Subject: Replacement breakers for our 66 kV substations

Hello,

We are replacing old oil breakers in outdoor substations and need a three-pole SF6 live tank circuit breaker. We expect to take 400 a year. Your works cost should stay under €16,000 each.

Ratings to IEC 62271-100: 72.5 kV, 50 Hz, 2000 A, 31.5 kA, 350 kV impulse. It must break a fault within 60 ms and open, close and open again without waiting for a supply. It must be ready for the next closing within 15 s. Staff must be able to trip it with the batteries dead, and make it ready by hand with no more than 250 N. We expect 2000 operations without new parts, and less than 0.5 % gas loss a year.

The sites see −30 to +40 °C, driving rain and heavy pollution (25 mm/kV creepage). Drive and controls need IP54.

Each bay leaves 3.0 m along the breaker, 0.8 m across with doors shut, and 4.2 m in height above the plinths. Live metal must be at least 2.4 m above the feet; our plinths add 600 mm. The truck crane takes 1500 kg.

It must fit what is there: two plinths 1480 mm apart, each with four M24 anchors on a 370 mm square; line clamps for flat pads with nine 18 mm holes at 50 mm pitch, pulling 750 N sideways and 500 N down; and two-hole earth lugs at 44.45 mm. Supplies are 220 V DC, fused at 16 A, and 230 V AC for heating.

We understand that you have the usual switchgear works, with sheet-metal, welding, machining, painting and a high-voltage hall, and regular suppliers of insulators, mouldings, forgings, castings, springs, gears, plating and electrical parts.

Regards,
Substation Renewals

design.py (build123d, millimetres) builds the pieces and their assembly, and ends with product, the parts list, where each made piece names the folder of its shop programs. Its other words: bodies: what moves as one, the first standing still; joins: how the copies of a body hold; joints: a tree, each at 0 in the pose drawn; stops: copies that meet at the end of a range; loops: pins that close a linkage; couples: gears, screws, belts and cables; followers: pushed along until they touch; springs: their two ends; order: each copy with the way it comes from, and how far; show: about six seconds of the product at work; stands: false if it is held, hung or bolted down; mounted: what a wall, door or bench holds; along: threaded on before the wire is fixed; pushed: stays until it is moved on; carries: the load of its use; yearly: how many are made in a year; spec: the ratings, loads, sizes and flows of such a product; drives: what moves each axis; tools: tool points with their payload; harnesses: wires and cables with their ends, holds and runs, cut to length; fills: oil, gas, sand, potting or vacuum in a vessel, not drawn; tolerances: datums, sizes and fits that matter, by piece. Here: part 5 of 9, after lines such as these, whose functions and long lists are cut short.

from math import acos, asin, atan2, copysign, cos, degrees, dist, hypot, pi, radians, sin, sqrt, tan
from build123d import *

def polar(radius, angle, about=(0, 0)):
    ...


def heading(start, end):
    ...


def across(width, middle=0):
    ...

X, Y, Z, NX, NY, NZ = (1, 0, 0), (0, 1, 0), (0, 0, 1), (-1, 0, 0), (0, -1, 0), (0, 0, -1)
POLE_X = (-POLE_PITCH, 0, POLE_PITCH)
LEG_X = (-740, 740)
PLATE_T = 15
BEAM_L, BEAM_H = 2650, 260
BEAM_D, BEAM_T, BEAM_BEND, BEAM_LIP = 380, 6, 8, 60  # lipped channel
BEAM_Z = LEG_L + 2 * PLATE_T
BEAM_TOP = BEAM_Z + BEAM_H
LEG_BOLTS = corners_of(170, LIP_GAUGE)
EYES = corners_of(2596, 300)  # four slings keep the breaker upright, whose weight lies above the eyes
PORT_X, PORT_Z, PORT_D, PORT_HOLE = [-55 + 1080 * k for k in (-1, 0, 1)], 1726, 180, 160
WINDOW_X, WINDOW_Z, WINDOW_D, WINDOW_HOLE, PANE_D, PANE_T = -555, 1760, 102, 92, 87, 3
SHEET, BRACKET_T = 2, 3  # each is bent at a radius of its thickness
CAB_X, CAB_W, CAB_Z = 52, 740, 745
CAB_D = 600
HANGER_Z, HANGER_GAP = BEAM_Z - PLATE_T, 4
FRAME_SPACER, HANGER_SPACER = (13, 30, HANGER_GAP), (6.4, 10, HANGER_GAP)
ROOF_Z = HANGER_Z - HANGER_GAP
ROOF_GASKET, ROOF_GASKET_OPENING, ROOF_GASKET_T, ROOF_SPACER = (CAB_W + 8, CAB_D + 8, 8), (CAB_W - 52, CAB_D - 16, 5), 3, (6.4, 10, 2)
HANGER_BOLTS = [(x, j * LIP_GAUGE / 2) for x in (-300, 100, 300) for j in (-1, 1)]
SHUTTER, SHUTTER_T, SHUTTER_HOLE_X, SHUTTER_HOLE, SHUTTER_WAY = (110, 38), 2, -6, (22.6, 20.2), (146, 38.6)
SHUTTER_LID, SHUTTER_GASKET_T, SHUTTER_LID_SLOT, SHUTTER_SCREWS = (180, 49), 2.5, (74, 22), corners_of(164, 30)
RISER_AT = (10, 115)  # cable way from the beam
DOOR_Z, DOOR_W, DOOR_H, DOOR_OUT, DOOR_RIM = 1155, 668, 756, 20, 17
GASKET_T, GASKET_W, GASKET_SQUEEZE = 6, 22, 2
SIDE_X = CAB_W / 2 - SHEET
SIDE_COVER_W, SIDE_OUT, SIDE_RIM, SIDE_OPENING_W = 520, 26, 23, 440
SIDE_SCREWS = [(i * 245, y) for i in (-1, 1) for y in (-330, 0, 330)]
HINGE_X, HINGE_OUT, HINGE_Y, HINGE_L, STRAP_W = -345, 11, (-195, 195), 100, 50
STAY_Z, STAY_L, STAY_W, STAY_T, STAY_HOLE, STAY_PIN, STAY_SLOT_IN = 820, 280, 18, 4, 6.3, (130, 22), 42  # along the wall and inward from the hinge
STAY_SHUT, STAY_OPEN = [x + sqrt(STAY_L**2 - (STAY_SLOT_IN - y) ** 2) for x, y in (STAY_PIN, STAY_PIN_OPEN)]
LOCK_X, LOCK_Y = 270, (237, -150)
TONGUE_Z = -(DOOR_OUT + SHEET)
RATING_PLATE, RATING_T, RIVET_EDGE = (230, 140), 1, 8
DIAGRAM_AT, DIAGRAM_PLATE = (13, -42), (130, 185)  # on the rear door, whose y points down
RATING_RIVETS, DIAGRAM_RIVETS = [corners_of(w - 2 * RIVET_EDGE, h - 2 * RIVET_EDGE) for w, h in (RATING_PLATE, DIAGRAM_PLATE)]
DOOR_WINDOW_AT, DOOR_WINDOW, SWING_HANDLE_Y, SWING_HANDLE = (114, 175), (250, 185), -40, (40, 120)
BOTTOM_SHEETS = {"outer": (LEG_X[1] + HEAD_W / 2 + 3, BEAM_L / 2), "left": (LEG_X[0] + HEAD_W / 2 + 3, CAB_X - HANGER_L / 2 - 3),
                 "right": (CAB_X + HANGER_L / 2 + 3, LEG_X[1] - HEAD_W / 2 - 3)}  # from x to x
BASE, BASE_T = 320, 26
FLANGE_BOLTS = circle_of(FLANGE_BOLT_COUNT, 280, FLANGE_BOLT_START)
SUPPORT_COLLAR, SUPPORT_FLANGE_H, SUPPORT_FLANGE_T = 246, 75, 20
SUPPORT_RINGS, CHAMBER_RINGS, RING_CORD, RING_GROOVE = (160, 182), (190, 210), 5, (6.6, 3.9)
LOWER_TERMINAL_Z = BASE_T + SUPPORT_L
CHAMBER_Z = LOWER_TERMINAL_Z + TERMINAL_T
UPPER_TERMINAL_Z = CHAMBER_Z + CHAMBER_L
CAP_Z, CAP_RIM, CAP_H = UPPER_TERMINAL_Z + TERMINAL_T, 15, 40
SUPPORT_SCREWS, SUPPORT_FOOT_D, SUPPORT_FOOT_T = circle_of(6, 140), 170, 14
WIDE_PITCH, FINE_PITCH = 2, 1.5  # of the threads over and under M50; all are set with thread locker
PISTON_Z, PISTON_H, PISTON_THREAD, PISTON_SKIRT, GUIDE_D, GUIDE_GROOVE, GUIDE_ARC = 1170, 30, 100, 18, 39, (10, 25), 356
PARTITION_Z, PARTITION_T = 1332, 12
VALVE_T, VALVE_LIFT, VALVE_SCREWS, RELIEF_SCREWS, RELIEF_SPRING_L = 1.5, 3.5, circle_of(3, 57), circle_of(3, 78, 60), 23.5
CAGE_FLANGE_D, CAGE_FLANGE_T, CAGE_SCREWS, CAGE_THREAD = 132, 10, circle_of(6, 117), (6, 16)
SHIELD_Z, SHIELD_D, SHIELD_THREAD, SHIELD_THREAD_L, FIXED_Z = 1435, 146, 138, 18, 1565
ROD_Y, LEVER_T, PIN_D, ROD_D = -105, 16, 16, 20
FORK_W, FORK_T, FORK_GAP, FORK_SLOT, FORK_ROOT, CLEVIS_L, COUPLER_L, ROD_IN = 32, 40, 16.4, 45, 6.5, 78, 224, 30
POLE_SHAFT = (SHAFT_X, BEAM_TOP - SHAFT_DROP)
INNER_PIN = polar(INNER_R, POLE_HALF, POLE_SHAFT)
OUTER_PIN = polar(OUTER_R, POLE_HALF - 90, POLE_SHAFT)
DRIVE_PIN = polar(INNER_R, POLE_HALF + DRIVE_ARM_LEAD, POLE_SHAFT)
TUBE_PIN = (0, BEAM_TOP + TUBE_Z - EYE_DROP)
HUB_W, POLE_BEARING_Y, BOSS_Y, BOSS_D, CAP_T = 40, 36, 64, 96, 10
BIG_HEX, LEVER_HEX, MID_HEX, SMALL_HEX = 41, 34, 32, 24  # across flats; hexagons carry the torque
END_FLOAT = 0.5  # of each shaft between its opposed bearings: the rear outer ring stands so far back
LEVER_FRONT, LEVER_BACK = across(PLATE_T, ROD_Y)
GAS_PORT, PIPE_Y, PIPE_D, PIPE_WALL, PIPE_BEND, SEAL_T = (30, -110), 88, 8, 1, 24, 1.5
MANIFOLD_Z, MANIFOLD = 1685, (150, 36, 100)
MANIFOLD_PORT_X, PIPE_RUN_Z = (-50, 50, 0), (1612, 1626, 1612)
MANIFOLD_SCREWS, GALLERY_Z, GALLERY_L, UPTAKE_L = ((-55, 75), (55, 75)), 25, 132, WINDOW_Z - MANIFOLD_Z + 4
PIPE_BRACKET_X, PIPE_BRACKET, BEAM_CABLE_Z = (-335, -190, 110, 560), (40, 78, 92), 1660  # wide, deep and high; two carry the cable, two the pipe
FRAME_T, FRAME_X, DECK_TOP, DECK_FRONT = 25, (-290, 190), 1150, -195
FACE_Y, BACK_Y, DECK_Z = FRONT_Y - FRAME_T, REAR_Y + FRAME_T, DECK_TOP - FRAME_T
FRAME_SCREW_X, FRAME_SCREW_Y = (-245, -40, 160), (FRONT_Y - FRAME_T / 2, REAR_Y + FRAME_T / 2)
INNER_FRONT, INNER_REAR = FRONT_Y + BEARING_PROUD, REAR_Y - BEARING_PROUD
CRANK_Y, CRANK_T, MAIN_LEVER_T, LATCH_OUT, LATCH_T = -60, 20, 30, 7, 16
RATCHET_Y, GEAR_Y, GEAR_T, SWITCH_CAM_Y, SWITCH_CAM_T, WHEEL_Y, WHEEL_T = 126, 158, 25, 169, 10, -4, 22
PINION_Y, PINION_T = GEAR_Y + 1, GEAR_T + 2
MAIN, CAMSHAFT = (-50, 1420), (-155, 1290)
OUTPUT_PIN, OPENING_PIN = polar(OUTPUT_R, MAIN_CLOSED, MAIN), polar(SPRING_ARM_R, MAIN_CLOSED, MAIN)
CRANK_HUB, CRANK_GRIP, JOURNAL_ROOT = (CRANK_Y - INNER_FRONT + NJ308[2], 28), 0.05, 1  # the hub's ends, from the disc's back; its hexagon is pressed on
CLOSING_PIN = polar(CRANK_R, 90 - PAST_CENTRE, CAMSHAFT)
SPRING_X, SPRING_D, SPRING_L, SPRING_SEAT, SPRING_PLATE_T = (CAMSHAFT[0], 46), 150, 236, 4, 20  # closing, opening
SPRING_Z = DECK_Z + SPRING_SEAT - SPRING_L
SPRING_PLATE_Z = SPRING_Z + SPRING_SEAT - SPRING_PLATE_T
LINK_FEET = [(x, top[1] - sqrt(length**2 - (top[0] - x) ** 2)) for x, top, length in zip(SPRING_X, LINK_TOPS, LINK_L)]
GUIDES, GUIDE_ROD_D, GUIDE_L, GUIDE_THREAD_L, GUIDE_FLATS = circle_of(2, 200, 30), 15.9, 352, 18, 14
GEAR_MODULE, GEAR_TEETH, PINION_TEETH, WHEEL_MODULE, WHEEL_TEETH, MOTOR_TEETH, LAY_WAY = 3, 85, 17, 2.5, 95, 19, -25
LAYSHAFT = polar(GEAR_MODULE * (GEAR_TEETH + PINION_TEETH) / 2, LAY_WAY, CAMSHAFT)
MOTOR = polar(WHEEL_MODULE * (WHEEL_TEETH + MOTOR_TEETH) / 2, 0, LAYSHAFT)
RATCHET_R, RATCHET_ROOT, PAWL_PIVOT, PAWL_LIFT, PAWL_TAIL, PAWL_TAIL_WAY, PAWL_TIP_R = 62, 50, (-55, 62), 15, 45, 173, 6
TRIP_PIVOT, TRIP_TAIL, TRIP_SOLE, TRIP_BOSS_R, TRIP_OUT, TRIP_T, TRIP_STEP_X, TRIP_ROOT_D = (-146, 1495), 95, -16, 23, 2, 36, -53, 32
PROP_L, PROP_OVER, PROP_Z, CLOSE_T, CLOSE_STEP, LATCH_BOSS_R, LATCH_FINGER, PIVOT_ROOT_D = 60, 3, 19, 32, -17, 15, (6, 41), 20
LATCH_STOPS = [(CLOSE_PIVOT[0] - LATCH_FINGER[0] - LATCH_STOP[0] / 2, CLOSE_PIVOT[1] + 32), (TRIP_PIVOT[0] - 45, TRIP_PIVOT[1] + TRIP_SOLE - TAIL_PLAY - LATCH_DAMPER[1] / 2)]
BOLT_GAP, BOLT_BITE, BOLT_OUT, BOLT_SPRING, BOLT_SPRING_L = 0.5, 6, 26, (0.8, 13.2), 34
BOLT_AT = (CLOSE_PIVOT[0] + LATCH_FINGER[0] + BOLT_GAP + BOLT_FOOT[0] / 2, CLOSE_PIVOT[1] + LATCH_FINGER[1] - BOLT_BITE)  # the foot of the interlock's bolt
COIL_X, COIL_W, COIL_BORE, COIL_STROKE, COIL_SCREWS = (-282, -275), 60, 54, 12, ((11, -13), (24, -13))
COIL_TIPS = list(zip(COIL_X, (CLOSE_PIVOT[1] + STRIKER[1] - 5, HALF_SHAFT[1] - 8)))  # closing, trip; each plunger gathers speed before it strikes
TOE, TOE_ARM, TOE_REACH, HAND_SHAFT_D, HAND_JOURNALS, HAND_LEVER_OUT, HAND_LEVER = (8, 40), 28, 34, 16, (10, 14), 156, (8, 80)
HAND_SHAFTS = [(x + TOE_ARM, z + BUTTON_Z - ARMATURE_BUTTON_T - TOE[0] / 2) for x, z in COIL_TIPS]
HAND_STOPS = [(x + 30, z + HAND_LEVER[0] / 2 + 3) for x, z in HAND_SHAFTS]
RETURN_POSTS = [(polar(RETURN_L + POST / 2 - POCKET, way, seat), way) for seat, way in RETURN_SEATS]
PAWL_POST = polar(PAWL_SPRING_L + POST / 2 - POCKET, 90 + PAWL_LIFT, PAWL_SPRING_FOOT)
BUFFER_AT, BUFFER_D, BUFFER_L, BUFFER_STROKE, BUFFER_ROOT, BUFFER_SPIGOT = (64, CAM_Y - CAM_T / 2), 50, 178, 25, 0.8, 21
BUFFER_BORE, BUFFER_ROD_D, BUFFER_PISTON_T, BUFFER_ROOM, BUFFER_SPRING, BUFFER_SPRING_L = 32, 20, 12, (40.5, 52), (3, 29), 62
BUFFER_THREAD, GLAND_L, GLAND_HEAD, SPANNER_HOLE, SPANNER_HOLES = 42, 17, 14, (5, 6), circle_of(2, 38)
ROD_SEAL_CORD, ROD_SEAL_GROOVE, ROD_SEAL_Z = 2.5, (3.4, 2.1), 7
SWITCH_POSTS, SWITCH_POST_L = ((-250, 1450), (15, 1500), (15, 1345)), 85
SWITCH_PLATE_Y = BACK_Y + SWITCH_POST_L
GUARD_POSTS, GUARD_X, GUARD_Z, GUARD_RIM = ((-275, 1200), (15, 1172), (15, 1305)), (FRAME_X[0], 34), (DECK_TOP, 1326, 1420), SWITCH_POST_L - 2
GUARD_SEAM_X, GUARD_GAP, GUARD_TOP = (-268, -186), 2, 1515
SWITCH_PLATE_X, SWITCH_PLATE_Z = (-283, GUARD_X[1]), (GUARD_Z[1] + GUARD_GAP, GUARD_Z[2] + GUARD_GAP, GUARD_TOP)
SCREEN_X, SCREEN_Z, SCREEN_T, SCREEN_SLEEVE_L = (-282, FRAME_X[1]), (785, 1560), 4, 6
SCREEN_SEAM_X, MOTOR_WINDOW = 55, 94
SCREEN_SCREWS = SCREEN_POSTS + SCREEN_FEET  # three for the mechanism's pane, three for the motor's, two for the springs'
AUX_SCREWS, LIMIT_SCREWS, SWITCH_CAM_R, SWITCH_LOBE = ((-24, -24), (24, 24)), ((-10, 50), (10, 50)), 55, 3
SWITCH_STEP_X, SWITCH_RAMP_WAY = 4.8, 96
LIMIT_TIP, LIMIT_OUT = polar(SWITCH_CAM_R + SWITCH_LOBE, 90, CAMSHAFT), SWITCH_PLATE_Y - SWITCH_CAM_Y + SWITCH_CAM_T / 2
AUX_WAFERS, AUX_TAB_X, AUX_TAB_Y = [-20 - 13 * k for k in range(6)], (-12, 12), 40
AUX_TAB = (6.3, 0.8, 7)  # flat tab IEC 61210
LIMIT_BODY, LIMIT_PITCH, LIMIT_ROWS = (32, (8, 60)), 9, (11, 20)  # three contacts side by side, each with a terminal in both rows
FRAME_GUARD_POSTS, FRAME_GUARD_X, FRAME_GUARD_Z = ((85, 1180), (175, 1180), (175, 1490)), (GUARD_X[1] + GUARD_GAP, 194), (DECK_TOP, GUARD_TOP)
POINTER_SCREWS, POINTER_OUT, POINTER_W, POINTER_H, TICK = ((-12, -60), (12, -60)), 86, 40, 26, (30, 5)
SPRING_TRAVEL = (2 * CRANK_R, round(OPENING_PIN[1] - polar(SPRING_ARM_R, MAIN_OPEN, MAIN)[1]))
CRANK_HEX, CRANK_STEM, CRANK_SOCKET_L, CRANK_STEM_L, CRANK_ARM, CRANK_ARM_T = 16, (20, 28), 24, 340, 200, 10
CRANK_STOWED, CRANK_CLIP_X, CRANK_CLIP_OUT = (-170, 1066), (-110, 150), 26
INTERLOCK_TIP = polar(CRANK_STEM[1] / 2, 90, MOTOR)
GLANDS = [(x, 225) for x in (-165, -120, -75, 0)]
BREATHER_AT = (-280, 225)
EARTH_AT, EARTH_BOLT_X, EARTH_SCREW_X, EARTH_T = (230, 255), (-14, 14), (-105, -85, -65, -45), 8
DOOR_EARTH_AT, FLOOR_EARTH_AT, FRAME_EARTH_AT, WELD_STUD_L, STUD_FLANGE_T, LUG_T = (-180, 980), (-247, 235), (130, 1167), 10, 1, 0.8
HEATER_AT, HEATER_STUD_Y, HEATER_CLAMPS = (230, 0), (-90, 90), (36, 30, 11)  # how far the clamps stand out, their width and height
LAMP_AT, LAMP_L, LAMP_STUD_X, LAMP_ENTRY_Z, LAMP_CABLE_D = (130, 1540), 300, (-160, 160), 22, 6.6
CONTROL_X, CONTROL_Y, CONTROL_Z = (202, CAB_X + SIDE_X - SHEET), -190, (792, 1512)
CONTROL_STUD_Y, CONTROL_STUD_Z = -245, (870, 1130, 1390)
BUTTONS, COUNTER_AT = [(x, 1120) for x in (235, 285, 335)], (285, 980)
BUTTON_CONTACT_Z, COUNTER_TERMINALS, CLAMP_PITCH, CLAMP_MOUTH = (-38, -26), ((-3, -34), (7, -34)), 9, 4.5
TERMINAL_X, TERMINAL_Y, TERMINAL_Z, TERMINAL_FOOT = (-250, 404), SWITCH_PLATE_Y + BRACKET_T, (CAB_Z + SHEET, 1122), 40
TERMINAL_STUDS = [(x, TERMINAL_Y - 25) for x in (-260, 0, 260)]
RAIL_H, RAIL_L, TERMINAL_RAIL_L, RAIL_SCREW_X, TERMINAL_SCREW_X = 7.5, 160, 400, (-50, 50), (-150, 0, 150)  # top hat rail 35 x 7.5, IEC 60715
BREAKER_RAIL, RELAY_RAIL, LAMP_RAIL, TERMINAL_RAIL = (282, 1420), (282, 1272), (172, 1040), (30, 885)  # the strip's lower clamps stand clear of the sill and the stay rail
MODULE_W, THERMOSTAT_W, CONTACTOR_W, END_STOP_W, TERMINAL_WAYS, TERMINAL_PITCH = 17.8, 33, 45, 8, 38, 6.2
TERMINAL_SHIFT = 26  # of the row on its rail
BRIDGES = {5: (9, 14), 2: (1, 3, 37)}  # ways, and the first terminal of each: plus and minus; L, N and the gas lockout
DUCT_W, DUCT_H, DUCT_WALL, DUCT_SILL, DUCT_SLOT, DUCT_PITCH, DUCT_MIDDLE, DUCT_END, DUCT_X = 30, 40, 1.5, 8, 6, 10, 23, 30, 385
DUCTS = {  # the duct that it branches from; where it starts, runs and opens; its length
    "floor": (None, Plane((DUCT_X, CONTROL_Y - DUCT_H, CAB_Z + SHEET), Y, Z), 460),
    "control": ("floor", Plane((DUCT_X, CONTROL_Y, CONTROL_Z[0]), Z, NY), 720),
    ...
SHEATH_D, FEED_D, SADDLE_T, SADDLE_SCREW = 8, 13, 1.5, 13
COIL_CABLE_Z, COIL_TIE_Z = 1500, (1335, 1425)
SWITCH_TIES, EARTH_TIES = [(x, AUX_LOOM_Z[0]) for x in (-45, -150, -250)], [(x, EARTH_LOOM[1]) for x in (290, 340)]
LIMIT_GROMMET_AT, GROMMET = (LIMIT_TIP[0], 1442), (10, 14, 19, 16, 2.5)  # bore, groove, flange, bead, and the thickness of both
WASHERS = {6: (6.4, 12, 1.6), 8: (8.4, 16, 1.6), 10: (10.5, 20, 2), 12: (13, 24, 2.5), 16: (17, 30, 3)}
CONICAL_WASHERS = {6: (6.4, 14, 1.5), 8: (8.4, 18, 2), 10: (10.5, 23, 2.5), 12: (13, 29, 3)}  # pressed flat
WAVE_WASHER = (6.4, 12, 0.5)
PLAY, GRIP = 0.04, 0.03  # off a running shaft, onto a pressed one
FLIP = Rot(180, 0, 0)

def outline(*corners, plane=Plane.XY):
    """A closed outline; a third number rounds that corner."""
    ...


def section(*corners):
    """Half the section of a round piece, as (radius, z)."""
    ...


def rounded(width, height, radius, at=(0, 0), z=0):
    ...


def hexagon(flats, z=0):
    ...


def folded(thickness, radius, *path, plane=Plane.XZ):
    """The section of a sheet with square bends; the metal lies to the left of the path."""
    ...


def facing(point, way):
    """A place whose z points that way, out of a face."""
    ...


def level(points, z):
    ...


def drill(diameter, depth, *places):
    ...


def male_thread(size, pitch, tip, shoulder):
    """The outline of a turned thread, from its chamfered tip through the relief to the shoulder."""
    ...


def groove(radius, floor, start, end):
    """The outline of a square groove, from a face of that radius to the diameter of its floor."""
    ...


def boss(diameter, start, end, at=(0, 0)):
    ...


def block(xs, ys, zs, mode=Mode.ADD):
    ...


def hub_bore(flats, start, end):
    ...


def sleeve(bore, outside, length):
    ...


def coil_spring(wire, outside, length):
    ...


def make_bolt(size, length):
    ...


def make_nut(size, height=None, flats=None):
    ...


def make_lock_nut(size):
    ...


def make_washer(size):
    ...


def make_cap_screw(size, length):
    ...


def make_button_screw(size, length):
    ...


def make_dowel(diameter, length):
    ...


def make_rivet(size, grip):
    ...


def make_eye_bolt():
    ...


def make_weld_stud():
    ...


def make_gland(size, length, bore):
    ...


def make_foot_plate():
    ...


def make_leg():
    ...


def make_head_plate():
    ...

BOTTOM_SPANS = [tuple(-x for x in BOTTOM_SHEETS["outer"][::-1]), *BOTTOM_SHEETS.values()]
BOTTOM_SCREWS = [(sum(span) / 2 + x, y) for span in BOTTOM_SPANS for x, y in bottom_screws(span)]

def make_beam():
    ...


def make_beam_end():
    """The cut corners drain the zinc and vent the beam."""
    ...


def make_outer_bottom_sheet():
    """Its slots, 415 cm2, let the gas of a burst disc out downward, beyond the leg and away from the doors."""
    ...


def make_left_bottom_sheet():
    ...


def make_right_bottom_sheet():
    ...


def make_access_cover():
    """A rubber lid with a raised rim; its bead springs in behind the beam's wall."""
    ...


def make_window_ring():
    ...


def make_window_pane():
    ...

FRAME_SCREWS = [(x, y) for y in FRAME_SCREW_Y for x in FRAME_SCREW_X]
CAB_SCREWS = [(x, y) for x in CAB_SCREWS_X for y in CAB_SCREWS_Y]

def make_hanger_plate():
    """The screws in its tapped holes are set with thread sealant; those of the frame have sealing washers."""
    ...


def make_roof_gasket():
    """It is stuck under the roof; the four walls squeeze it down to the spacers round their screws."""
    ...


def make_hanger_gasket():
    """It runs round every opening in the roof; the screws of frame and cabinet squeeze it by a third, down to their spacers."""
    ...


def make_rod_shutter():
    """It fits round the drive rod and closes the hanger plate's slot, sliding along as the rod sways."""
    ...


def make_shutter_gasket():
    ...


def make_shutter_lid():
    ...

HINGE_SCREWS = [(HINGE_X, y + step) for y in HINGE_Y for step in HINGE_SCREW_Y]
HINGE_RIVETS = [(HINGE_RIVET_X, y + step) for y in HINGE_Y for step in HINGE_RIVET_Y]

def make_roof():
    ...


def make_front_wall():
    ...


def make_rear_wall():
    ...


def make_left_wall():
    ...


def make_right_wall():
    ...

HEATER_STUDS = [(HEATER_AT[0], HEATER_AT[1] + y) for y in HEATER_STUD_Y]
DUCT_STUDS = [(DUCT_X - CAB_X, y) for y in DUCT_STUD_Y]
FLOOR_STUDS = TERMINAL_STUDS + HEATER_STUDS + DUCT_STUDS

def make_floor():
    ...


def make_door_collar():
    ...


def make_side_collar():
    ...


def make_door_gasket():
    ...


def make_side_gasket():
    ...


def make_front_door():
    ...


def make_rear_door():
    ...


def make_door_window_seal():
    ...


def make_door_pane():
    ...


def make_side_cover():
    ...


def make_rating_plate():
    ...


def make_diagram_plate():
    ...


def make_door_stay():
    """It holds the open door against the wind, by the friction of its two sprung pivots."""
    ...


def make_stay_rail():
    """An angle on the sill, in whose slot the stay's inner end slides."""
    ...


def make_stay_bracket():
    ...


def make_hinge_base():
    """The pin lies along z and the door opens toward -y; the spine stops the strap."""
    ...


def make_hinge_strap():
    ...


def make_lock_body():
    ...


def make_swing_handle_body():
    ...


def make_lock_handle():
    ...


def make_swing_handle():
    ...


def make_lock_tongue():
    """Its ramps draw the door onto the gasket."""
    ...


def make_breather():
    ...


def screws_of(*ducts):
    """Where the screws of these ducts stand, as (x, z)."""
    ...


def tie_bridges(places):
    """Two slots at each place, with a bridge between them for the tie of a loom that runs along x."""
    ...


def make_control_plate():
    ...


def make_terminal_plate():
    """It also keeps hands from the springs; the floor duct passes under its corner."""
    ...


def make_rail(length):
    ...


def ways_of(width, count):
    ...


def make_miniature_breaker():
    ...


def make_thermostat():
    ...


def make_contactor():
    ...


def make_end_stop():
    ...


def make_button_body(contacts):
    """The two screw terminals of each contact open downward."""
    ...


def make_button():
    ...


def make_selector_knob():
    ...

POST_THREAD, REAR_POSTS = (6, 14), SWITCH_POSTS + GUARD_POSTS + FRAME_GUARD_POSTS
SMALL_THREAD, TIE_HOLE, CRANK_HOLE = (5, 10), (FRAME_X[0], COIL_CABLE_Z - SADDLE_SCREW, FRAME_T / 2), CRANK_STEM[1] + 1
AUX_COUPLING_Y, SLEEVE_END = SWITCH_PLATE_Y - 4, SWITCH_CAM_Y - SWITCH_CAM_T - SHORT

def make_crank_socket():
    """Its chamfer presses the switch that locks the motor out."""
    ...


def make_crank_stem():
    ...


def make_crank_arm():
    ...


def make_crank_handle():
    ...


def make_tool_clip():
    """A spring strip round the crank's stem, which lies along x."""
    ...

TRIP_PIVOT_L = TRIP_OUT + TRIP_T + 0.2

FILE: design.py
def make_buffer_gland():
    """It guides and seals the rod; two holes take a pin spanner."""
    r, (width, depth) = BUFFER_ROD_D / 2 + 0.02, ROD_SEAL_GROOVE
    with BuildPart() as part:
        revolve(section((r + 1, -GLAND_L), *male_thread(BUFFER_THREAD, FINE_PITCH, -GLAND_L, 0), (BUFFER_D / 2, 0), (BUFFER_D / 2, GLAND_HEAD - 1), (BUFFER_D / 2 - 1, GLAND_HEAD),
                        (r, GLAND_HEAD), *groove(r, BUFFER_ROD_D + 2 * depth, *across(width, ROD_SEAL_Z))[::-1], (r, 1 - GLAND_L)))
        drill(*SPANNER_HOLE, *level(SPANNER_HOLES, GLAND_HEAD))
    return part.part


def make_buffer_spring():
    return coil_spring(*BUFFER_SPRING, BUFFER_SPRING_L)


def make_switch_cam():
    """Its rim keeps the limit switch pressed, and the motor running, until the plunger drops off the step: 3 degrees past dead centre, 2 before the closing latch."""
    rim, foot = SWITCH_CAM_R + SWITCH_LOBE, polar(SWITCH_CAM_R / cos(radians(SWITCH_RAMP_WAY - 90) / 2), (SWITCH_RAMP_WAY + 90) / 2)
    with BuildPart() as part:
        boss(2 * rim, 0, SWITCH_CAM_T)
        notch = outline((SWITCH_STEP_X, 2 * rim), (SWITCH_STEP_X, SWITCH_CAM_R, 1), foot, polar(rim, SWITCH_RAMP_WAY + 90, foot))
        extrude(notch, SWITCH_CAM_T, mode=Mode.SUBTRACT)
        hub_bore(SMALL_HEX, 0, SWITCH_CAM_T)
    return part.part


def make_switch_plate():
    """Its three rims close the gears' room from above; the leads of the limit switch leave by a grommet."""
    (left, right), (bottom, knee, top), bend = SWITCH_PLATE_X, SWITCH_PLATE_Z, 2 * BRACKET_T
    relief = bend + 2
    with BuildPart() as part:
        extrude(outline((left + bend, knee), (GUARD_SEAM_X[0], knee), (GUARD_SEAM_X[1], bottom, 10), (right - bend, bottom), (right - bend, top - bend), (left + bend, top - bend)), BRACKET_T)
        for foot, *path in ((knee, (left, GUARD_RIM), (left, 0), (0, 0)), (bottom, (0, 0), (right, 0), (right, GUARD_RIM))):
            extrude(folded(BRACKET_T, BRACKET_T, *path, plane=Plane.XZ.offset(relief - top)), top - relief - foot)
        extrude(folded(BRACKET_T, BRACKET_T, (knee, 0), (top, 0), (top, GUARD_RIM), plane=Plane.YZ.offset(left + relief)), right - left - 2 * relief)
        drill(6.6, BRACKET_T, *level(SWITCH_POSTS, BRACKET_T))
        drill(22, BRACKET_T, (*MAIN, BRACKET_T))
        drill(GROMMET[1], BRACKET_T, (*LIMIT_GROMMET_AT, BRACKET_T))
        tie_bridges(SWITCH_TIES)
        drill(5.5, BRACKET_T, *[(at[0] + x, at[1] + y, BRACKET_T) for at, screws in ((MAIN, AUX_SCREWS), (LIMIT_TIP, LIMIT_SCREWS)) for x, y in screws])
    return part.part


def make_gear_guard():
    """With the switch plate it covers charging gear, pawl and lay pinion; its rims reach to the rear plate."""
    (left, right), (bottom, low, high) = GUARD_X, GUARD_Z
    with BuildPart() as part:
        extrude(folded(SHEET, SHEET, (left, GUARD_RIM), (left, 0), (right, 0), (right, GUARD_RIM), plane=Plane.XZ.offset(-high)), high - bottom - 2 * SHEET)
        extrude(folded(SHEET, SHEET, (bottom, GUARD_RIM), (bottom, 0), (low, 0), plane=Plane.YZ.offset(left + 2 * SHEET)), right - left - 4 * SHEET)
        extrude(outline(*zip(GUARD_SEAM_X, (high, low)), (right, low), (right, high)), GUARD_RIM, mode=Mode.SUBTRACT)
        drill(6.6, SHEET, *level(GUARD_POSTS, SHEET))
    return part.part


def make_frame_guard():
    """It closes the frame's window and its right side, and carries the duct of the switches; the hand crank passes it under its interlock switch."""
    (left, right), (bottom, top) = FRAME_GUARD_X, FRAME_GUARD_Z
    with BuildPart() as part:
        extrude(folded(BRACKET_T, BRACKET_T, (left, 0), (right, 0), (right, TERMINAL_Y - DECK_FRONT), plane=Plane.XZ.offset(-top)), top - bottom)
        drill(6.6, BRACKET_T, *level(FRAME_GUARD_POSTS, BRACKET_T))
        drill(5, BRACKET_T, *level(screws_of("switch")[1:], BRACKET_T))
        drill(6, BRACKET_T, (*FRAME_EARTH_AT, BRACKET_T))
        drill(CRANK_HOLE + 1, BRACKET_T, (*MOTOR, BRACKET_T))
        drill(5.5, BRACKET_T, *[(INTERLOCK_TIP[0] + x, INTERLOCK_TIP[1] + y, BRACKET_T) for x, y in LIMIT_SCREWS])
    return part.part


def screen_pane(screws, *corners):
    """Its holes lie round steel sleeves, with room to grow in the heat."""
    extrude(outline(*[(*corner, 5) for corner in corners]), SCREEN_T)
    drill(9, SCREEN_T, *level(screws, SCREEN_T))


def make_mechanism_screen():
    """It keeps hands from cranks and latches; both hand shafts pass it. With their levers unscrewed it comes out through the door."""
    left, right, bottom, top = SCREEN_X[0], SCREEN_SEAM_X, DECK_TOP + GUARD_GAP, SCREEN_Z[1]
    with BuildPart() as part:
        screen_pane(SCREEN_SCREWS[:3], (left, bottom), (right, bottom), (right, top), (left, top))
        drill(HAND_JOURNALS[1], SCREEN_T, *level(HAND_SHAFTS, SCREEN_T))
        drill(6.2, SCREEN_T, *level(HAND_STOPS, SCREEN_T))
    return part.part


def make_motor_screen():
    """The motor's flange passes its window."""
    left, right, bottom, top = SCREEN_SEAM_X + GUARD_GAP, SCREEN_X[1], DECK_Z, SCREEN_Z[1]
    with BuildPart() as part:
        screen_pane(SCREEN_SCREWS[3:6], (left, bottom), (right, bottom), (right, top), (left, top))
        extrude(rounded(MOTOR_WINDOW, MOTOR_WINDOW, 8, MOTOR), SCREEN_T, mode=Mode.SUBTRACT)
        extrude(rounded(46, 50, 3, polar(40, 90, MOTOR)), SCREEN_T, mode=Mode.SUBTRACT)
    return part.part


def make_spring_screen():
    """It keeps hands from the springs, and has the ticks for their pointers. It is lifted over the door's stay and out."""
    (left, right), bottom, step = SCREEN_X, SCREEN_Z[0], DECK_Z - GUARD_GAP
    with BuildPart() as part:
        screen_pane(SCREEN_SCREWS[6:], (left, bottom), (right, bottom), (right, step), (SCREEN_SEAM_X, step), (SCREEN_SEAM_X, DECK_TOP), (left, DECK_TOP))
        with BuildSketch():
            with Locations(*[(x + POINTER_W + TICK[0] / 2, SPRING_PLATE_Z + POINTER_H - drop) for x, travel in zip(SPRING_X, SPRING_TRAVEL) for drop in (0, travel)]):
                SlotOverall(*TICK)
        extrude(amount=SCREEN_T, mode=Mode.SUBTRACT)
    return part.part


def make_screen_sleeve():
    with BuildPart() as part:
        boss(8, 0, SCREEN_T)
        boss(14, SCREEN_T, SCREEN_SLEEVE_L)
        Hole(3.1)
    return part.part


def make_hexagon_spacer(length):
    with BuildPart() as part:
        extrude(hexagon(13), length)
        boss(6, -10, 0)
        drill(*POST_THREAD, (0, 0, length))
    return part.part


def make_auxiliary_switch():
    """Each wafer has the tabs of a make contact above, and those of a break contact below."""
    with BuildPart() as part:
        extrude(rounded(62, 62, 5), -12)
        boss(46, -96, -12)
        for z in AUX_WAFERS:
            extrude(rounded(44, 66, 4, z=z), 5, both=True)
        with Locations(*[(x, 0, z) for x in AUX_TAB_X for z in AUX_WAFERS]):
            Box(AUX_TAB[0], 2 * AUX_TAB_Y, AUX_TAB[1])
        drill(14.1, 30, (0, 0))
        drill(5, 11, *AUX_SCREWS)
    return part.part


def make_auxiliary_rotor():
    reach = SWITCH_PLATE_Y + BRACKET_T - AUX_COUPLING_Y
    with BuildPart() as part:
        boss(14, -29.9, reach - 1.5)
        block(across(4.95), across(13), (reach - 1.5, reach + 8.5))
    return part.part


def make_limit_switch():
    """The plunger's tip, pressed in, is at x = y = 0; its screw terminals open at the far end."""
    width, (near, far) = LIMIT_BODY
    with BuildPart() as part:
        block(across(width), (near, far), (0, LIMIT_OUT + 4.5))
        drill(6.1, 22, facing((0, near, LIMIT_OUT), (0, -1, 0)))
        drill(CLAMP_MOUTH, 5, *[facing((x, far, z), Y) for x in ways_of(3 * LIMIT_PITCH, 3) for z in LIMIT_ROWS])
        drill(5, 11, *[Pos(x, y) * FLIP for x, y in LIMIT_SCREWS])
    return part.part


def make_limit_plunger():
    with BuildPart() as part:
        revolve(section((0, 0), (3, 0, 2.5), (3, 28), (0, 28)))
    return part.part


# ======== Places


def front(at, y, angle=0):
    """A place at (x, z) whose z points to the front, turned anticlockwise by the angle."""
    return Plane((at[0], y, at[1]), x_dir=(1, 0, 0), z_dir=(0, -1, 0)).location * Rot(0, 0, angle)


def rear(at, y, angle=0):
    return front(at, y, angle) * FLIP


def behind(at, y):
    """An upright place at (x, z) whose z points to the rear."""
    return front(at, y) * Rot(0, 180, 0)


def each(frames, places):
    """Every place, given as a location or a point, in every frame."""
    return [frame * (place if isinstance(place, Location) else Pos(*place)) for frame in frames for place in places]


def under(points, z):
    return [Pos(x, y, z) * FLIP for x, y in points]


def in_poles(*places):
    return each([Pos(x, 0, BEAM_TOP) for x in POLE_X], places)


def per_pole(*places):
    return each([Pos(x, 0, 0) for x in POLE_X], places)


def up(z):
    return Pos(0, 0, z)


def copies(piece, places):
    return [place * piece for place in places]


def floating(bearings):
    """The places of the outer rings, for inner rings that are listed front and rear in turn."""
    return [place * up(k % 2 * END_FLOAT) for k, place in enumerate(bearings)]


def on_rail(rail, *widths):
    """Devices of these widths side by side on a rail, between two end stops."""
    widths = (END_STOP_W, *widths, END_STOP_W)
    return [rail * Pos(sum(widths[:k]) + (width - sum(widths)) / 2, 0, RAIL_H) for k, width in enumerate(widths)]


def lids(*names):
    return [DUCTS[name][1].location * up(DUCT_H) for name in names]


def meshed(angle, way, count, other):
    """How a gear stands that meets, in that direction, one of so many teeth at that angle."""
    return way + 180 + (180 + (way - angle) * count) / other


ALONG_X, ALONG_Y = Rot(0, 90, 0), Rot(-90, 0, 0)
WALLS = (front((CAB_X, DOOR_Z), -CAB_D / 2), rear((CAB_X, DOOR_Z), CAB_D / 2))
REAR_WALL = behind((CAB_X, DOOR_Z), CAB_D / 2)
DOORS = [wall * up(DOOR_OUT) for wall in WALLS]
DOOR_INSIDE = CAB_D / 2 + DOOR_OUT - SHEET
ON_STUDS = DOOR_INSIDE - STUD_FLANGE_T
DIAGRAM = DOORS[1] * Pos(*DIAGRAM_AT)
STAY_PINS, STAY_SLIDERS, STAY_RAILS = [[Pos(CAB_X + HINGE_X + x, side * (CAB_D / 2 + HINGE_OUT - y), STAY_Z) * Rot(0, 0, 90 + 90 * side) for side in (-1, 1)]
                                       for x, y in (STAY_PIN, (STAY_SHUT, STAY_SLOT_IN), ((STAY_SHUT + STAY_OPEN) / 2, STAY_SLOT_IN))]
STAYS = [Plane(pin.position, slider.position - pin.position, Z).location for pin, slider in zip(STAY_PINS, STAY_SLIDERS)]
STAY_SEATS = each(STAY_PINS + STAY_SLIDERS, [up(-BRACKET_T) * FLIP])
CRANK_CLIPS = [behind((x, CRANK_STOWED[1]), -ON_STUDS) for x in CRANK_CLIP_X]
HAND_CRANK = Plane((CRANK_STOWED[0], CRANK_CLIP_OUT - ON_STUDS, CRANK_STOWED[1]), NZ, X).location
HINGES = each(WALLS, [Pos(HINGE_X, y, HINGE_OUT) * ALONG_Y for y in HINGE_Y])
LOCKS = [*each(DOORS[:1], [(LOCK_X, y) for y in LOCK_Y]), DOORS[1] * Pos(LOCK_X, SWING_HANDLE_Y)]
SIDES = [Plane((CAB_X + side * SIDE_X, 0, DOOR_Z), x_dir=(0, side, 0), z_dir=(side, 0, 0)).location for side in (-1, 1)]
FLOOR, ROOF, HANGER = [Pos(CAB_X, 0, z) for z in (CAB_Z, ROOF_Z, HANGER_Z)]
EARTH = FLOOR * Pos(*EARTH_AT)
DOOR_EARTHS = [rear(DOOR_EARTH_AT, -ON_STUDS, -90), front(DOOR_EARTH_AT, ON_STUDS, -90)]

FLOOR_EARTHS = [FLOOR * Pos(FLOOR_EARTH_AT[0], side * FLOOR_EARTH_AT[1], SHEET + STUD_FLANGE_T) * Rot(0, 0, 90 * side) for side in (-1, 1)]
FRAME_EARTH = rear(FRAME_EARTH_AT, TERMINAL_Y, 180)
BAR_EARTHS = [EARTH * Pos(x, 0, SHEET + EARTH_T) * Rot(0, 0, -90) for x in EARTH_SCREW_X]
HEATER, LAMP = FLOOR * Pos(*HEATER_AT, SHEET), rear(LAMP_AT, SHEET + STUD_FLANGE_T - CAB_D / 2)
STUD_FEET = [*DOOR_EARTHS, *CRANK_CLIPS, *FLOOR_EARTHS, *each([LAMP], [(x, 0) for x in LAMP_STUD_X])]
CONTROL = front((0, 0), CONTROL_Y)
CONTROL_STUDS = [(CONTROL_STUD_Y, z - DOOR_Z) for z in CONTROL_STUD_Z]
PANEL_NUTS = [*each([FLOOR], level(TERMINAL_STUDS, SHEET + BRACKET_T) + level(HEATER_STUDS, 2 * SHEET) + level(DUCT_STUDS, SHEET + DUCT_WALL)),
              *each(SIDES[1:], under(CONTROL_STUDS, -SHEET - BRACKET_T))]
RAILS = [front(BREAKER_RAIL, CONTROL_Y), front(RELAY_RAIL, CONTROL_Y), behind(LAMP_RAIL, TERMINAL_Y), rear(TERMINAL_RAIL, TERMINAL_Y)]
BREAKER_ROW, RELAY_ROW = on_rail(RAILS[0], *[2 * MODULE_W] * 3, THERMOSTAT_W), on_rail(RAILS[1], *[CONTACTOR_W] * 3, TERMINAL_PITCH)
LAMP_ROW = on_rail(RAILS[2], *[MODULE_W] * 3, CONTACTOR_W, 2 * MODULE_W)
TERMINAL_ROW = on_rail(RAILS[3] * Pos(TERMINAL_SHIFT, 0), *[TERMINAL_PITCH] * (TERMINAL_WAYS + 2), MODULE_W, MODULE_W, 2 * MODULE_W, TERMINAL_PITCH)
TERMINALS = {**dict(zip(("PE1", "PE2", *range(1, TERMINAL_WAYS + 1)), TERMINAL_ROW[1:])), "PE3": TERMINAL_ROW[-2], "PE4": RELAY_ROW[-2]}
EARTH_MARKS = ("PE1", "PE2", "PE3", "PE4")
BRIDGE_SEATS = {ways: [TERMINALS[k] * Pos((ways - 1) * TERMINAL_PITCH / 2, 0) for k in firsts] for ways, firsts in BRIDGES.items()}
SADDLES = [front((x, z), PIPE_Y + PIPE_D / 2) for x, z in zip(PIPE_BRACKET_X, (BEAM_CABLE_Z, BEAM_CABLE_Z, PIPE_RUN_Z[2], PIPE_RUN_Z[2]))]
TIE_MOUNTS = [*[Plane((FRAME_X[0], FRAME_SCREW_Y[0] + SADDLE_SCREW, z), NZ, NX).location for z in COIL_TIE_Z], *[Plane((FRAME_X[0], y, COIL_CABLE_Z), Y, NX).location for y in FRAME_SCREW_Y]]
WINDOWS = (front((WINDOW_X, WINDOW_Z), -BEAM_D / 2), rear((WINDOW_X, WINDOW_Z), BEAM_D / 2))
RING_SINK = RING_GROOVE[1] / 2
SUPPORT_RING_Z = (BASE_T - RING_SINK, LOWER_TERMINAL_Z + RING_SINK)
CHAMBER_RING_Z = (CHAMBER_Z - RING_SINK, UPPER_TERMINAL_Z + RING_SINK, CAP_Z - RING_SINK)
SUPPORT_ENDS, CHAMBER_ENDS = (up(BASE_T), up(LOWER_TERMINAL_Z) * FLIP), (up(CHAMBER_Z), up(UPPER_TERMINAL_Z) * FLIP)
FLANGE_SEATS = (level(FLANGE_BOLTS, BASE_T + SUPPORT_FLANGE_T), under(FLANGE_BOLTS, LOWER_TERMINAL_Z - SUPPORT_FLANGE_T), level(FLANGE_BOLTS, CAP_Z + CAP_RIM))
ON_WASHER = {size: [up(washer[2])] for size, washer in WASHERS.items()}
LEG_SEATS = each([Pos(x, 0, BEAM_Z + BEAM_T) for x in LEG_X], LEG_BOLTS)
HANGER_SEATS = each([Pos(CAB_X, 0, BEAM_Z + BEAM_T)], HANGER_BOLTS)
CAPS = (front(POLE_SHAFT, -BOSS_Y), rear(POLE_SHAFT, BOSS_Y))
POLE_BEARINGS = per_pole(front(POLE_SHAFT, -POLE_BEARING_Y), rear(POLE_SHAFT, POLE_BEARING_Y))
ROD_WAY, DRIVE_WAY = heading(INNER_PIN, TUBE_PIN), heading(OUTPUT_PIN, DRIVE_PIN)
SHUTTER_SEAT = HANGER * Pos(0, ROD_Y, PLATE_T)
IN_SHUTTER = polar((BEAM_Z + SHUTTER_T / 2 - OUTPUT_PIN[1]) / sin(radians(DRIVE_WAY)), DRIVE_WAY, OUTPUT_PIN)
ROD_FORKS = (front(INNER_PIN, 0, ROD_WAY), front(TUBE_PIN, 0, ROD_WAY + 180))
VALVE_SEATS = (up(PISTON_Z + PISTON_H), up(PARTITION_Z + PARTITION_T))
RELIEF_SEATS = under(RELIEF_SCREWS, PISTON_Z)
OUTER_PINS = [(OUTER_PIN[0] + x, OUTER_PIN[1]) for x in POLE_X]
CLEVISES = [front(OUTER_PINS[0], ROD_Y), front(OUTER_PINS[2], ROD_Y, 180), front(DRIVE_PIN, ROD_Y, DRIVE_WAY + 180), *[front(at, ROD_Y, -90) for at in LINK_FEET]]
IN_CLEVIS = Pos(CLEVIS_L - ROD_IN, 0) * ALONG_X
COUPLER, ROD_END = front(OUTER_PIN, ROD_Y), front(OUTPUT_PIN, ROD_Y, DRIVE_WAY)
LINK_PINS = [*per_pole(front(INNER_PIN, 0), front(TUBE_PIN, 0, 90)), *[rear(at, ROD_Y, 90) for at in OUTER_PINS], rear(DRIVE_PIN, ROD_Y, 180), front(LINK_FEET[1], ROD_Y)]
FLAG = Pos(WINDOW_X, ROD_Y, OUTER_PIN[1])
GAS_BLOCK = Pos(WINDOW_X, PIPE_Y, MANIFOLD_Z)
PIPE_PORTS = [*each([GAS_BLOCK], under([(x, 0) for x in MANIFOLD_PORT_X], 0)), *in_poles(rear(GAS_PORT, BOSS_Y))]
VALVE_PORT, RELAY_PORT = GAS_BLOCK * Pos(MANIFOLD[0] / 2, 0, GALLERY_Z) * ALONG_X, rear((WINDOW_X, WINDOW_Z), PIPE_Y + MANIFOLD[1] / 2)
CAGE_SEATS = in_poles(*under(CAGE_SCREWS, FIXED_Z - 2 * CAGE_FLANGE_T))
SUPPORT_SEATS = (level(SUPPORT_SCREWS, CHAMBER_Z + SUPPORT_FOOT_T), level(SUPPORT_SCREWS, CAP_Z + SHEET))
ON_SEAL, ON_CONICAL = up(SEAL_T), {size: [up(washer[2])] for size, washer in CONICAL_WASHERS.items()}
SPRING_PLATES = [Pos(x, ROD_Y, SPRING_PLATE_Z) for x in SPRING_X]
GUIDE_RODS = each([Pos(x, ROD_Y, DECK_Z) for x in SPRING_X], GUIDES)
LAY_ANGLE = meshed(0, LAY_WAY, GEAR_TEETH, PINION_TEETH)
MOTOR_ANGLE = meshed(LAY_ANGLE, 0, WHEEL_TEETH, MOTOR_TEETH)
GEAR_FACE = front(CAMSHAFT, GEAR_Y - GEAR_T)
BIG_BEARINGS = [place for at in (MAIN, CAMSHAFT) for place in (front(at, INNER_FRONT), rear(at, INNER_REAR))]
SCREEN_SEATS = [front(at, DECK_FRONT) for at in SCREEN_SCREWS]
CRANK_PINS = [front(at, CRANK_Y) for at in (CLOSING_PIN, OPENING_PIN, OUTPUT_PIN)]
SHAFT_ENDS = [*per_pole(front(POLE_SHAFT, LEVER_FRONT)), front(MAIN, CRANK_Y - MAIN_LEVER_T), front(TRIP_PIVOT, FACE_Y - TRIP_PIVOT_L)]
CRANK_FACE = front(CAMSHAFT, CRANK_Y - CRANK_HUB[1])
END_PLATES = [rear(CAMSHAFT, SWITCH_CAM_Y), rear(LAYSHAFT, PINION_Y, LAY_ANGLE)]
TRIP_LATCH, BOLT_GUIDE = front(TRIP_PIVOT, FACE_Y - TRIP_OUT), front(BOLT_AT, FACE_Y)
BOLT, TRIP_Y = Pos(BOLT_AT[0], FACE_Y - BOLT_OUT, BOLT_AT[1]), FACE_Y - TRIP_OUT - TRIP_T / 2
HAND_SEATS = [front(at, FACE_Y) for at in HAND_SHAFTS]
HAND_LEVERS = each(HAND_SEATS, [Pos(HAND_JOURNALS[1] / 2 - PLAY, 0, HAND_LEVER_OUT) * ALONG_X])
CROSSHEAD_FLANGE = Pos(SPRING_X[0], ROD_Y, SPRING_Z + SPRING_L)
POSTS = [*[front(at, FACE_Y, way) for at, way in RETURN_POSTS], GEAR_FACE * Pos(*PAWL_POST) * Rot(0, 0, 90 + PAWL_LIFT)]
LATCH_Y = FACE_Y - LATCH_OUT - LATCH_T / 2
STOP_ENDS = [rear(at, FACE_Y - LATCH_OUT - CLOSE_T + 2) for at in LATCH_STOPS]
COIL_SEATS = [front(at, FACE_Y) for at in COIL_TIPS]
COILS = each(COIL_SEATS, [up(COIL_W / 2) * ALONG_Y])
BUFFER = Pos(*BUFFER_AT, DECK_TOP)
AUX_SWITCH, LIMIT_SWITCHES = front(MAIN, TERMINAL_Y), (front(LIMIT_TIP, SWITCH_PLATE_Y), behind(INTERLOCK_TIP, TERMINAL_Y))

if __name__ == "__main__":
    assembly = Compound(children=[
        *copies(make_foot_plate(), [Pos(x, 0, 0) for x in LEG_X]),  # Foot plate
        *copies(make_leg(), [Pos(x, 0, PLATE_T) for x in LEG_X]),  # Leg
        *copies(make_head_plate(), [Pos(x, 0, BEAM_Z - PLATE_T) for x in LEG_X]),  # Head plate
        up(BEAM_Z) * make_beam(),  # Beam-1
        *copies(make_beam_end(), [Plane((side * BEAM_L / 2, 0, BEAM_Z + BEAM_H / 2), (0, 1, 0), (-side, 0, 0)).location for side in (-1, 1)]),  # Beam end
        *copies(make_washer(16), LEG_SEATS),  # Leg washer
        *copies(make_bolt(16, 25), each(LEG_SEATS, ON_WASHER[16])),  # Leg bolt
        *copies(make_eye_bolt(), [Pos(*at, BEAM_TOP) for at in EYES]),  # Eye bolt
        *copies(make_nut(16), under(EYES, BEAM_TOP - BEAM_T)),  # Eye nut
        *copies(make_access_cover(), [side((x, PORT_Z), y) for side, y in zip((front, rear), across(BEAM_D)) for x in PORT_X]),  # Access cover
        *copies(make_window_ring(), WINDOWS),  # Window ring
        *copies(make_window_pane(), each(WINDOWS, [up(-PANE_T)])),  # Window pane
        *copies(make_outer_bottom_sheet(), [Pos(sum(span) / 2, 0, BEAM_Z - SHEET) for span in BOTTOM_SPANS[:2]]),  # Outer bottom sheet
        Pos(sum(BOTTOM_SHEETS["left"]) / 2, 0, BEAM_Z - SHEET) * make_left_bottom_sheet(),  # Left bottom sheet-1
        Pos(sum(BOTTOM_SHEETS["right"]) / 2, 0, BEAM_Z - SHEET) * make_right_bottom_sheet(),  # Right bottom sheet-1
        *copies(make_button_screw(6, 10), under(BOTTOM_SCREWS, BEAM_Z - SHEET)),  # Bottom screw
        HANGER * make_hanger_plate(),  # Hanger plate-1
        ROOF * make_hanger_gasket(),  # Hanger gasket-1
        *copies(sleeve(*HANGER_SPACER), each([ROOF], CAB_SCREWS)),  # Hanger spacer
        *copies(sleeve(*FRAME_SPACER), each([up(ROOF_Z)], FRAME_SCREWS)),  # Frame spacer
        *copies(make_washer(12), HANGER_SEATS),  # Hanger washer
        *copies(make_bolt(12, 20), each(HANGER_SEATS, ON_WASHER[12])),  # Hanger bolt
        HANGER * Pos(*RISER_AT, PLATE_T) * make_gland(20, 18, SHEATH_D),  # Riser gland-1
        Pos(IN_SHUTTER[0] - SHUTTER_HOLE_X, ROD_Y, BEAM_Z) * make_rod_shutter(),  # Rod shutter-1
        SHUTTER_SEAT * make_shutter_gasket(),  # Shutter gasket-1
        SHUTTER_SEAT * up(SHUTTER_GASKET_T) * make_shutter_lid(),  # Shutter lid-1
        *copies(make_button_screw(5, 16), each([SHUTTER_SEAT], level(SHUTTER_SCREWS, SHUTTER_GASKET_T + BRACKET_T))),  # Shutter screw

        ROOF * make_roof(),  # Roof-1
        ROOF * up(-SHEET - ROOF_GASKET_T) * make_roof_gasket(),  # Roof gasket-1
        *copies(sleeve(*ROOF_SPACER), each([ROOF], under(CAB_SCREWS, -SHEET))),  # Roof spacer
        WALLS[0] * make_front_wall(),  # Front wall-1
        REAR_WALL * make_rear_wall(),  # Rear wall-1
        SIDES[0] * make_left_wall(),  # Left wall-1
        SIDES[1] * make_right_wall(),  # Right wall-1
        FLOOR * make_floor(),  # Floor-1
        *copies(make_cap_screw(6, 20), each([ROOF], under(CAB_SCREWS, -2 * SHEET - ROOF_SPACER[2]))),  # Cabinet screw
        *copies(make_door_collar(), [WALLS[0], REAR_WALL]),  # Door collar
        *copies(make_side_collar(), SIDES),  # Side collar
        *copies(sleeve(6, 8.7, SIDE_OUT), each(SIDES, level(SIDE_SCREWS, -SHEET))),  # Cover standoff
        *copies(make_side_cover(), each(SIDES, [up(SIDE_OUT)])),  # Side cover
        *copies(make_side_gasket(), each(SIDES, [up(SIDE_OUT - SHEET - GASKET_T)])),  # Side gasket
        *copies(make_button_screw(6, 12), each(SIDES, level(SIDE_SCREWS, SIDE_OUT))),  # Cover screw
        DOORS[0] * make_front_door(),  # Front door-1
        DOORS[1] * make_rear_door(),  # Rear door-1
        *copies(make_door_gasket(), each(DOORS, [up(-SHEET - GASKET_T)])),  # Door gasket
        DOORS[1] * Pos(*DOOR_WINDOW_AT) * make_door_window_seal(),  # Door window seal-1
        DOORS[1] * Pos(*DOOR_WINDOW_AT, -PANE_T) * make_door_pane(),  # Door pane-1
        DOORS[0] * make_rating_plate(),  # Rating plate-1
        DIAGRAM * make_diagram_plate(),  # Diagram plate-1
        *copies(make_rivet(3, 3), [*each(DOORS[:1], level(RATING_RIVETS, RATING_T)), *each([DIAGRAM], level(DIAGRAM_RIVETS, RATING_T))]),  # Plate rivet
        *copies(make_hinge_base(), HINGES),  # Hinge base
        *copies(make_hinge_strap(), HINGES),  # Hinge strap
        *copies(make_rivet(5, 4), each(DOORS, HINGE_RIVETS)),  # Hinge rivet
        *copies(make_cap_screw(5, 10), each(WALLS, under(HINGE_SCREWS, -SHEET))),  # Hinge screw
        *copies(make_lock_body(), LOCKS[:2]),  # Lock body
        *copies(make_lock_handle(), LOCKS[:2]),  # Lock handle
        LOCKS[2] * Rot(0, 0, 180) * make_swing_handle_body(),  # Swing handle body-1
        LOCKS[2] * Rot(0, 0, 180) * make_swing_handle(),  # Swing handle-1
        *copies(make_nut(22, 5, 27), each(LOCKS, [up(-SHEET) * FLIP])),  # Lock nut
        *copies(make_lock_tongue(), each(LOCKS, [up(TONGUE_Z - 4)])),  # Lock tongue
        *copies(make_button_screw(5, 10), each(LOCKS, [up(TONGUE_Z - 4) * FLIP])),  # Tongue screw
        *copies(make_stay_rail(), STAY_RAILS),  # Stay rail
        *copies(make_stay_bracket(), STAY_PINS),  # Stay bracket
        *copies(make_door_stay(), STAYS),  # Door stay
        *copies(make_cap_screw(6, 20), each(STAY_PINS + STAY_SLIDERS, [up(STAY_T)])),  # Stay screw
        *copies(make_washer(6), STAY_SEATS),  # Stay washer
        *copies(sleeve(*WAVE_WASHER), each(STAY_SEATS, ON_WASHER[6])),  # Stay wave washer
        *copies(make_lock_nut(6), each(STAY_SEATS, [up(WASHERS[6][2] + WAVE_WASHER[2])])),  # Stay nut
        *copies(make_weld_stud(), STUD_FEET),  # Weld stud
        *copies(make_nut(6), [foot * up(grip) for foot, grip in zip(STUD_FEET, [LUG_T] * 6 + [2] * 2)]),  # Stud nut
        *copies(make_tool_clip(), CRANK_CLIPS),  # Tool clip
        HAND_CRANK * make_crank_socket(),  # Crank socket-1
        HAND_CRANK * up(CRANK_SOCKET_L) * make_crank_stem(),  # Crank stem-1
        HAND_CRANK * up(CRANK_SOCKET_L + CRANK_STEM_L) * make_crank_arm(),  # Crank arm-1
        HAND_CRANK * Pos(CRANK_ARM, 0, CRANK_SOCKET_L + CRANK_STEM_L + CRANK_ARM_T) * make_crank_handle(),  # Crank handle-1

        *copies(make_gland(25, 10, FEED_D), each([FLOOR], under(GLANDS, 0))),  # Cable gland
        FLOOR * Pos(*BREATHER_AT) * FLIP * make_breather(),  # Breather-1
        *copies(make_nut(25, 5, 30), each([FLOOR], level([*GLANDS, BREATHER_AT], SHEET))),  # Gland nut
        *copies(make_dowel(6, 16), [*each([FLOOR], FLOOR_STUDS), *each(SIDES[1:], under(CONTROL_STUDS, 0))]),  # Panel stud
        *copies(make_nut(6), PANEL_NUTS),  # Panel nut
        CONTROL * make_control_plate(),  # Control plate-1
        front((0, 0), TERMINAL_Y) * make_terminal_plate(),  # Terminal plate-1
        *copies(make_rail(RAIL_L), RAILS[:3]),  # Control rail
        RAILS[3] * make_rail(TERMINAL_RAIL_L),  # Terminal rail-1
        *copies(make_cap_screw(5, 8), [*each(RAILS[:3], [(x, 0, 1) for x in RAIL_SCREW_X]), *each(RAILS[3:], [(x, 0, 1) for x in TERMINAL_SCREW_X])]),  # Rail screw
        *copies(make_end_stop(), [row[end] for row in (BREAKER_ROW, RELAY_ROW, LAMP_ROW, TERMINAL_ROW) for end in (0, -1)]),  # End stop
        *copies(make_miniature_breaker(), BREAKER_ROW[1:4]),  # Miniature breaker
        BREAKER_ROW[4] * make_thermostat(),  # Thermostat-1
        RELAY_ROW[1] * make_contactor(),  # Motor contactor-1
        RELAY_ROW[2] * make_contactor(),  # Anti-pumping relay-1
        RELAY_ROW[3] * make_contactor(),  # Lockout relay-1
        CONTROL * Pos(*BUTTONS[0]) * make_button_body(2),  # Selector switch-1
        CONTROL * Pos(*BUTTONS[0]) * make_selector_knob(),  # Selector knob-1
        CONTROL * Pos(*BUTTONS[1]) * make_button_body(1),  # Close switch-1

        CONTROL * Pos(*BUTTONS[1]) * make_button(),  # Close button-1
        CONTROL * Pos(*BUTTONS[2]) * make_button_body(1),  # Trip switch-1
        CONTROL * Pos(*BUTTONS[2]) * make_button(),  # Trip button-1
        *copies(make_nut(22, 5, 27), each([CONTROL], under(BUTTONS, -BRACKET_T))),  # Button nut
